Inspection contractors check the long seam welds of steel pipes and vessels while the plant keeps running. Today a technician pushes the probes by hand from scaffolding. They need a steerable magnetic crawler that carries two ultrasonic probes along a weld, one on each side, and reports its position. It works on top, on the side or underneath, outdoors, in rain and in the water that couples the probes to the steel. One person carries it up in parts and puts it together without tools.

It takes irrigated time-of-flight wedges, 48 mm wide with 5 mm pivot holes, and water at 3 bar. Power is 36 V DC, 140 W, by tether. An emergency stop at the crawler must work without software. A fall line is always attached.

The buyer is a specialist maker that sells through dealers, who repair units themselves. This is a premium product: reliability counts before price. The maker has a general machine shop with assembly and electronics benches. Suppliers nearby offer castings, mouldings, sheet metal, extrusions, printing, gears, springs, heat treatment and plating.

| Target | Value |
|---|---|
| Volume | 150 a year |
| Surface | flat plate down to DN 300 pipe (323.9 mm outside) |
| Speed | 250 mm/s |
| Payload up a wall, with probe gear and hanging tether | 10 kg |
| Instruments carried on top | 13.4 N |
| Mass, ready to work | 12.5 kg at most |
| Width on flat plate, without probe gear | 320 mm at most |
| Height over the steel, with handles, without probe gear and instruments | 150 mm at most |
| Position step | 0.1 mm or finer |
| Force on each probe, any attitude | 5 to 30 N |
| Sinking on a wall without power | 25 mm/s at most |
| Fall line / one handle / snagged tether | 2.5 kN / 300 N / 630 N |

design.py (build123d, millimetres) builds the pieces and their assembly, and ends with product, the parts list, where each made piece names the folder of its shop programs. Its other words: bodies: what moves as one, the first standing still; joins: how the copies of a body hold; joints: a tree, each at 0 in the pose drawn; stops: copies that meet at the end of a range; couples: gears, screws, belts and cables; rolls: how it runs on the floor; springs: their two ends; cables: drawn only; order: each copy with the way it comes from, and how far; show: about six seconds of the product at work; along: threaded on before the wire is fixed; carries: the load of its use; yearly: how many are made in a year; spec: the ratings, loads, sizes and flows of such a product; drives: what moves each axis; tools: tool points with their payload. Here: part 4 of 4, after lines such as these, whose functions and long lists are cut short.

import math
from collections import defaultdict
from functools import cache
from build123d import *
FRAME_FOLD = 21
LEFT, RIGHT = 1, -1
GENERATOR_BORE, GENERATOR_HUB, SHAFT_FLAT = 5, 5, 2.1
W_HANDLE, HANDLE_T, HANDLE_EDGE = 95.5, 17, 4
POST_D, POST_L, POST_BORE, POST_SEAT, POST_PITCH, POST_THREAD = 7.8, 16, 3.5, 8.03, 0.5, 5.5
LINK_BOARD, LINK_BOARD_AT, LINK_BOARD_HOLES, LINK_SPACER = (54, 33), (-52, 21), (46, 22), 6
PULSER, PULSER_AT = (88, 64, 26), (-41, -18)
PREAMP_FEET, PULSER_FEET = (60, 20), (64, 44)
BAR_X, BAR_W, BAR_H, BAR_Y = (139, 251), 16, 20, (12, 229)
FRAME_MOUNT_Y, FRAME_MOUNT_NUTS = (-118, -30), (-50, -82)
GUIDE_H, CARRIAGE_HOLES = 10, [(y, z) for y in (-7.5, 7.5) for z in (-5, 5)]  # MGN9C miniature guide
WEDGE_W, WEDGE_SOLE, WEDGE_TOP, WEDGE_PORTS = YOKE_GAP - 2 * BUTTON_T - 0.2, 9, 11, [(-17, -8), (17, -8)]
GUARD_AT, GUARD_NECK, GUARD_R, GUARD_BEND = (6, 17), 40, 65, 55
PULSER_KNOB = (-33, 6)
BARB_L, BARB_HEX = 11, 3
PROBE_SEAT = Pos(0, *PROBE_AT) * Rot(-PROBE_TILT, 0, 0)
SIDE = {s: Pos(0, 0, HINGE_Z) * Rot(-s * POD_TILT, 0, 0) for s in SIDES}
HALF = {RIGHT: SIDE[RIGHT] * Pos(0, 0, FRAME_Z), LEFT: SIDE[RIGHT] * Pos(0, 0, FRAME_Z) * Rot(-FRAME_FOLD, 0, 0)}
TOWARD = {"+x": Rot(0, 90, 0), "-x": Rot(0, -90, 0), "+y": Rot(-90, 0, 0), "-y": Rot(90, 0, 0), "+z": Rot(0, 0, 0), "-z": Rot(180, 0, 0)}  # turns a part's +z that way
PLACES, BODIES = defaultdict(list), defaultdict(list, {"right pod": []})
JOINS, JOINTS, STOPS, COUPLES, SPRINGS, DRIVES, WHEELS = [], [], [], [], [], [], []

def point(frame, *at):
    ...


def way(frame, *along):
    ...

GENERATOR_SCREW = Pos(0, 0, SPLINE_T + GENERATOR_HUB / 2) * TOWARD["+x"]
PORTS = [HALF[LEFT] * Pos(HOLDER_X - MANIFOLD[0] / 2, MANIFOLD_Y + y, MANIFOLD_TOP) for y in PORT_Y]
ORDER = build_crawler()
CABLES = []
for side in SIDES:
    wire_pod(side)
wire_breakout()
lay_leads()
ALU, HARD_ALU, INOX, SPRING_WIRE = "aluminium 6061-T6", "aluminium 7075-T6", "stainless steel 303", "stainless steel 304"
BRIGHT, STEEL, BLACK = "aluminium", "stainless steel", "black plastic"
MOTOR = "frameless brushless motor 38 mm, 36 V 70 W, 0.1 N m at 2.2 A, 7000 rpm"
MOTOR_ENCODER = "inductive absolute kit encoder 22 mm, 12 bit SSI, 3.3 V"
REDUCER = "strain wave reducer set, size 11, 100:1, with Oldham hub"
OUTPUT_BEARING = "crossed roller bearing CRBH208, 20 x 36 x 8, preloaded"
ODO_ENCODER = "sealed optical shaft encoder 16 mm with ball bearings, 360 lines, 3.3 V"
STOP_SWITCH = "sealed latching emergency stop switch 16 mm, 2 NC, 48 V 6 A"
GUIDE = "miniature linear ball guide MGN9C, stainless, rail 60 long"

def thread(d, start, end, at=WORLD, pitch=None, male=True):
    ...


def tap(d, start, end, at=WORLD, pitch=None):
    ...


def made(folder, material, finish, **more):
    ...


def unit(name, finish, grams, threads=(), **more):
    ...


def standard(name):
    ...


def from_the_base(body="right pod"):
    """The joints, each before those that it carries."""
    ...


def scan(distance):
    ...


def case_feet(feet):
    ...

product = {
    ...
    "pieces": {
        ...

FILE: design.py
        "Breakout front": made("breakout_front", ALU, BRIGHT),
        "Stator": unit(MOTOR, "copper", 58),
        "Rotor": unit(MOTOR, "nickel", 22),
        "Motor encoder": unit(MOTOR_ENCODER, BLACK, 3),
        "Encoder disc": unit(MOTOR_ENCODER, "green plastic", 0.4),
        "Circular spline": unit(REDUCER, STEEL, 23),
        "Flexspline": unit(REDUCER, STEEL, 12),
        "Wave generator": unit(REDUCER, STEEL, 18, [tap(3, GENERATOR_BORE / 2, 6, GENERATOR_SCREW)]),
        "Needle bearing": unit("drawn cup needle bearing HK0606", STEEL, 1.5),
        "Shim ring": unit("shim washer DIN 988 16 x 22 x 1", STEEL, 1.6),
        "Brake resistor": unit("power resistor TO-220, 68 ohm, for a heat sink, with two leads", BLACK, 2),
        "Board spacer": unit("round spacer 3.2 x 6 x 3", "brass", 0.5),
        "Thermal pad": unit("self-adhesive thermal pad 14 x 16 x 3, 6 W/m K", "grey rubber", 2, material="silicone"),
        "Gear key": unit("parallel key DIN 6885 A 4x4x8, C45", STEEL, 1),
        "Hub key": unit("parallel key DIN 6885 A 4x4x14, stainless", STEEL, 1.7),
        "Lip seal": unit("shaft seal 15x21x3 FKM", "black rubber", 2, material="rubber FKM"),
        "Post seal": unit("O-ring 6 x 1 FKM, stretched on", "black rubber", 0.1, material="rubber FKM"),
        "Odometer socket": unit("keyed M5 panel socket, 4 pins, 1 A, IP67, potted, with face seal and wires", "nickel", 2, [thread(5, 0, -4.5, pitch=POST_PITCH), thread(5, 2, 7, pitch=POST_PITCH)]),
        "Odometer plug": unit("keyed M5 angled plug with coupling nut, 4 pins, 1 A, IP67, moulded on the encoder's lead", BLACK, 2, [tap(5, 2.5, 7, pitch=POST_PITCH)]),
        "Case seal": unit("O-ring cord 1.2 mm FKM, joined to a ring", "black rubber", 1, material="rubber FKM"),
        "Lid seal": unit("O-ring cord 1.2 mm NBR, joined to a ring", "black rubber", 0.5, material="rubber NBR"),
        "Ring magnet": unit("ring magnet NdFeB N42SH 56 x 25.2 x 24, axial", "nickel", 354),
        "Wheel washer": unit("heavy washer DIN 7349 M5, stainless", STEEL, 2.4),
        "Spacer": unit("hex spacer M3 x 6, male-female", "brass", 1, [thread(3, 0, -4), tap(3, LINK_SPACER, 0.8)]),
        "Cord gland": unit("cable gland M8, nickel brass", "nickel", 6, [thread(8, 0, -6)]),
        "Tether gland": unit("cable gland M12 x 1.5, nickel brass", "nickel", 14, [thread(12, 0, -8)]),
        "Gland nut": unit("lock nut M12 x 1.5 for a cable gland, nickel brass", "nickel", 2, [tap(12, 0, 2.8)]),
        "Handle latch": unit("index plunger M8, pin 5, stainless", STEEL, 16, [thread(8, 0, -17)]),
        "Hinge pin": unit("ball lock pin 8 x 30, stainless", STEEL, 30),
        "Jaw knob": unit("wing screw M5 x 16, stainless", STEEL, 9, [thread(5, 0, -16)]),
        "Clamp knob": unit("wing screw M4 x 8, stainless", STEEL, 6, [thread(4, 0, -8)]),
        "Breakout knob": unit("wing screw M4 x 20, stainless", STEEL, 7, [thread(4, 0, -20)]),
        "Thumb screw": unit("knurled thumb screw DIN 464 M4 x 16, brass", "brass", 10, [thread(4, 0, -16)]),
        "Tether eye": unit("collar eye bolt M5, eye 8, forged stainless", STEEL, 6, [thread(5, 0, -9.5)]),
        "Shoulder screw 6x30": unit("shoulder screw ISO 7379 6 x 30, stainless", STEEL, 10, [thread(5, 0, -9.5)]),
        "Shoulder screw 6x25": unit("shoulder screw ISO 7379 6 x 25, stainless", STEEL, 9, [thread(5, 0, -9.5)]),
        "Odometer encoder": unit(ODO_ENCODER, BLACK, 9),
        "Odometer shaft": unit(ODO_ENCODER, STEEL, 2),
        "Odometer tyre": unit("O-ring 26 x 3 NBR 90, stretched on as a tyre", "black rubber", 0.8, material="rubber NBR"),
        "Sealing washer": unit("bonded sealing washer M4, 7 x 1, stainless", STEEL, 0.2),
        "Thrust washer": unit("thrust washer 6.2 x 13 x 1, bronze with a PTFE face", "bronze", 0.8),
        "Fold shim": unit("aramid fibre friction washer 6.1 x 20 x 0.5", BLACK, 0.3),
        "Cable clip": unit("P-clip 9 mm for M3, stainless", STEEL, 3),
        "Pod socket": unit("sealed keyed push-pull socket, 8 pins, 5 A", "chrome", 11, [thread(12, 0, -12)]),
        "Pod plug": unit("keyed push-pull plug, 8 pins, 5 A", "chrome", 16),
        "Accessory socket": unit("sealed keyed push-pull socket, 4 pins, 2 A", "chrome", 5, [thread(8, 0, -12)]),
        "Accessory plug": unit("keyed push-pull plug, 4 pins, 2 A", "chrome", 7),
        "Socket cap": unit("dust cap for a 4-pin socket", BLACK, 3),
        "Pod socket cap": unit("sealing cap for an 8-pin socket", BLACK, 3),
        "Stop switch": unit(STOP_SWITCH, "light grey plastic", 14, [thread(16, 0, -22, pitch=1)]),
        "Stop button": unit(STOP_SWITCH, "#b8283a plastic", 2),
        "Stop nut": unit("knurled panel ring M16 x 1", BLACK, 1, [tap(16, 0, 3, pitch=1)]),
        "Preamplifier": unit("ultrasonic preamplifier 40 dB with two BNC plugs, fed by its output lead", "#5d585f paint", 180, case_feet(PREAMP_FEET)),
        "Pulser": unit("remote ultrasonic pulser 12 V 2 W", "#26252c paint", 260, case_feet(PULSER_FEET) + [tap(4, 0, -9.5, Pos(*PULSER_KNOB, PULSER[2])), tap(12, 0, -7, Pos(-PULSER[0] / 2, *GUARD_AT) * TOWARD["-x"])]),
        "Spiral guard": unit("cable gland M12 x 1.5 with spiral bend guard", BLACK, 12, [thread(12, 0, -6)]),
        "Laser guide": unit("line laser module 10 to 40 V 0.3 W", "#3a3a3c paint", 18),
        "Barb": unit("hose barb M5 for tube 4 x 2.5, stainless", STEEL, 2, [thread(5, 0, -5)]),
        "Guide rail": unit(GUIDE, STEEL, 23),
        "Guide carriage": unit(GUIDE, STEEL, 16, [tap(3, 0, 3, Pos(-GUIDE_H, *at) * TOWARD["+x"]) for at in CARRIAGE_HOLES]),
        "Wedge": unit("irrigated time-of-flight wedge, 60 degrees, stainless frame", STEEL, 95, [tap(12, 0, -7, PROBE_SEAT)] + [tap(5, 0, -6, Pos(*at, WEDGE_TOP)) for at in WEDGE_PORTS]),
        "Probe": unit("time-of-flight ultrasonic probe 5 MHz, M12", STEEL, 28, [thread(12, 0, -7)]),
        "Screw M2.5x6": standard("ISO4762 M2.5x6"),
        "Screw M3x6": standard("ISO4762 M3x6"),
        "Screw M3x8": standard("ISO4762 M3x8"),
        "Screw M3x10": standard("ISO4762 M3x10"),
        "Screw M3x16": standard("ISO4762 M3x16"),
        "Screw M4x10": standard("ISO4762 M4x10"),
        "Screw M4x12": standard("ISO4762 M4x12"),
        "Screw M4x30": standard("ISO4762 M4x30"),
        "Screw M4x35": standard("ISO4762 M4x35"),
        "Screw M4x45": standard("ISO4762 M4x45"),
        "Screw M4x60": standard("ISO4762 M4x60"),
        "Screw M5x10": standard("ISO4762 M5x10"),
        "Button screw M3x12": standard("ISO7380 M3x12"),
        "Button screw M4x8": standard("ISO7380 M4x8"),
        "Button screw M4x10": standard("ISO7380 M4x10"),
        "Button screw M5x10": standard("ISO7380 M5x10"),
        "Set screw M3x4": standard("ISO4026 M3x4"),
        "Set screw M6x6": standard("ISO4026 M6x6"),
        "Dowel 2x6": standard("ISO2338 2x6"),
        "Dowel 3x6": standard("ISO2338 3x6"),
        "Dowel 3x12": standard("ISO2338 3x12"),
        "Dowel 4x10": standard("ISO2338 4x10"),
        "Dowel 4x16": standard("ISO2338 4x16"),
        "Dowel 4x28": standard("ISO2338 4x28"),
        "Dowel 5x70": standard("ISO2338 5x70"),
        "Dowel 6x20": unit("dowel pin ISO 8734 6 x 20, hardened and ground", STEEL, 4.4),
        "Dowel 8x20": standard("ISO2338 8x20"),
        "Bearing 684 inner": standard("BEARING 684"),
        "Bearing 684 outer": standard("BEARING 684"),
        "Bearing 685 inner": standard("BEARING 685"),
        "Bearing 685 outer": standard("BEARING 685"),
        "Bearing 6801 inner": standard("BEARING 6801"),
        "Bearing 6801 outer": standard("BEARING 6801"),
        "Bearing 6901 inner": standard("BEARING 6901"),
        "Bearing 6901 outer": standard("BEARING 6901"),
        "Bearing CRBH208 inner": unit(OUTPUT_BEARING, STEEL, 13),
        "Bearing CRBH208 outer": unit(OUTPUT_BEARING, STEEL, 27),
        "Lock nut": standard("ISO7040 M6"),
        "Wave washer": standard("DIN137 M6"),
        "Washer M5": standard("ISO7089 M5"),
        "Wing nut": standard("DIN315 M5"),
    },
    "bodies": dict(BODIES),
    "joins": JOINS,
    "joints": from_the_base(),
    "stops": STOPS,
    "couples": COUPLES,
    "springs": SPRINGS,
    "drives": DRIVES,
    "tools": [{"on": "Frame mount-1", "at": point(HALF[RIGHT], BAR_X[0], sum(FRAME_MOUNT_NUTS) / 2, 0), "payload_kg": 10}],
    "rolls": {"along": [1, 0, 0], "wheels": WHEELS},
    # The ground controller, with the second stop button and the restart interlock, is left out.
    # 36 V, 5 A peak: ground controller > tether > link board J1 > 5 A slow fuse > stop contact 1 (J2) > pod sockets (J3 to J5), and > 1 A fuse > accessory sockets (J6, J7).
    # Stop loop, 36 V, 1.5 mA a pod: ground controller, limited to 20 mA behind its own stop > tether > link board J8 > stop contact 2 (J9) > RUN pin of each pod socket, and back down
    # the tether to the restart interlock. The motors can't feed this loop. When it opens, gates on each drive board put the bridge to sleep and close the brake relays, whatever the controller does.
    # A pod cord's eight pins: 36 V, ground, two of CAN, RUN, and the measuring wheel's A, B and return. A TVS array at each drive board's J1 clamps both CAN lines.
    # 36 V, 2.5 A peak a pod: socket > pod cord > drive board J1 > DRV8962 bridge (good for 5 A; it reports the windings' 3.8 A and limits them at 4) > J2 > stator.
    # Going down, the controller switches the brake resistor (J5) across the rail above 39 V, and a suppressor diode clamps it at 45 V.
    # Like its kind, the crawler has no holding brake and no fan. Stopped or without power, three normally closed relays in a ring join the windings through 2.2 ohm each: from full speed
    # 31.5 V drive 4.8 A for some 10 ms, 3.2 A of it in one relay (good for 5). It then creeps down a wall at 11 mm/s, or 19 with the full payload; any two relays do the same.
    # 3.3 V, 0.2 A: each drive board's LMR16006 > controller with its 8 MHz crystal, CAN transceiver, gates, relays and motor encoder (J3), whose absolute angle commutates from power-up.
    # 3.3 V, 30 mA: right drive board J4 > M5 socket and plug > measuring wheel's encoder; its lines run by pod cord and tether to the ground controller's isolated inputs, which repeat them at 5 V.
    # 36 V, 10 mA: accessory socket > laser guide.
    # 12 V, 0.2 A: flaw detector > guarded lead > pulser > right probe; left probe > preamplifier > coaxial lead > flaw detector.
    "cables": CABLES,
    "order": ORDER,
    "carries": [{"on": ["Carrier tray-1"], "newtons": 13.4}],
    "show": [
        {"move": scan(220), "seconds": 2, "steady": True},
        {"move": {"left slide": 18, "right slide": 8, "left wedge": 10, "right wedge": -10, "left yoke": 10, "right yoke": -10, "right swivel": 8, "left swivel": -15}, "seconds": 0.8},
        {"move": {"pod hinge": 33, "frame fold": FRAME_FOLD - 1, "pod twist": 10, "right swivel": 0, "odometer float": 20}, "seconds": 1},
        {"move": {name: 0 for name in ("odometer float", "pod hinge", "pod twist", "frame fold", "left swivel", "left slide", "right slide", "left wedge", "right wedge", "left yoke", "right yoke")}, "seconds": 1},
        {"move": scan(0), "seconds": 1.5, "steady": True},
    ],
    "spec": {
        "grams": 11200,
        "volts": 36,
        "watts": 140,
        "flows": [{"of": "water", "bar": 3, "in": point(PORTS[0], 0, 0, BARB_L - 1), "out": point(PORTS[-1], 0, 0, BARB_L - 1), "bore": 1.5}],
        "loads": [
            {"on": "Handle-1", "newtons": 300, "way": way(SIDE[RIGHT]), "at": point(SIDE[RIGHT], 0, -W_HANDLE, 82)},
            {"on": "Dowel 8x20-1", "newtons": 2500, "way": [1, 0, 0]},  # the fall line arrests a drop of 0.3 m
            {"on": "Tether eye-1", "newtons": 630, "way": [-1, 0, 0]},  # both drives pull on a snagged tether
        ],
    },
}
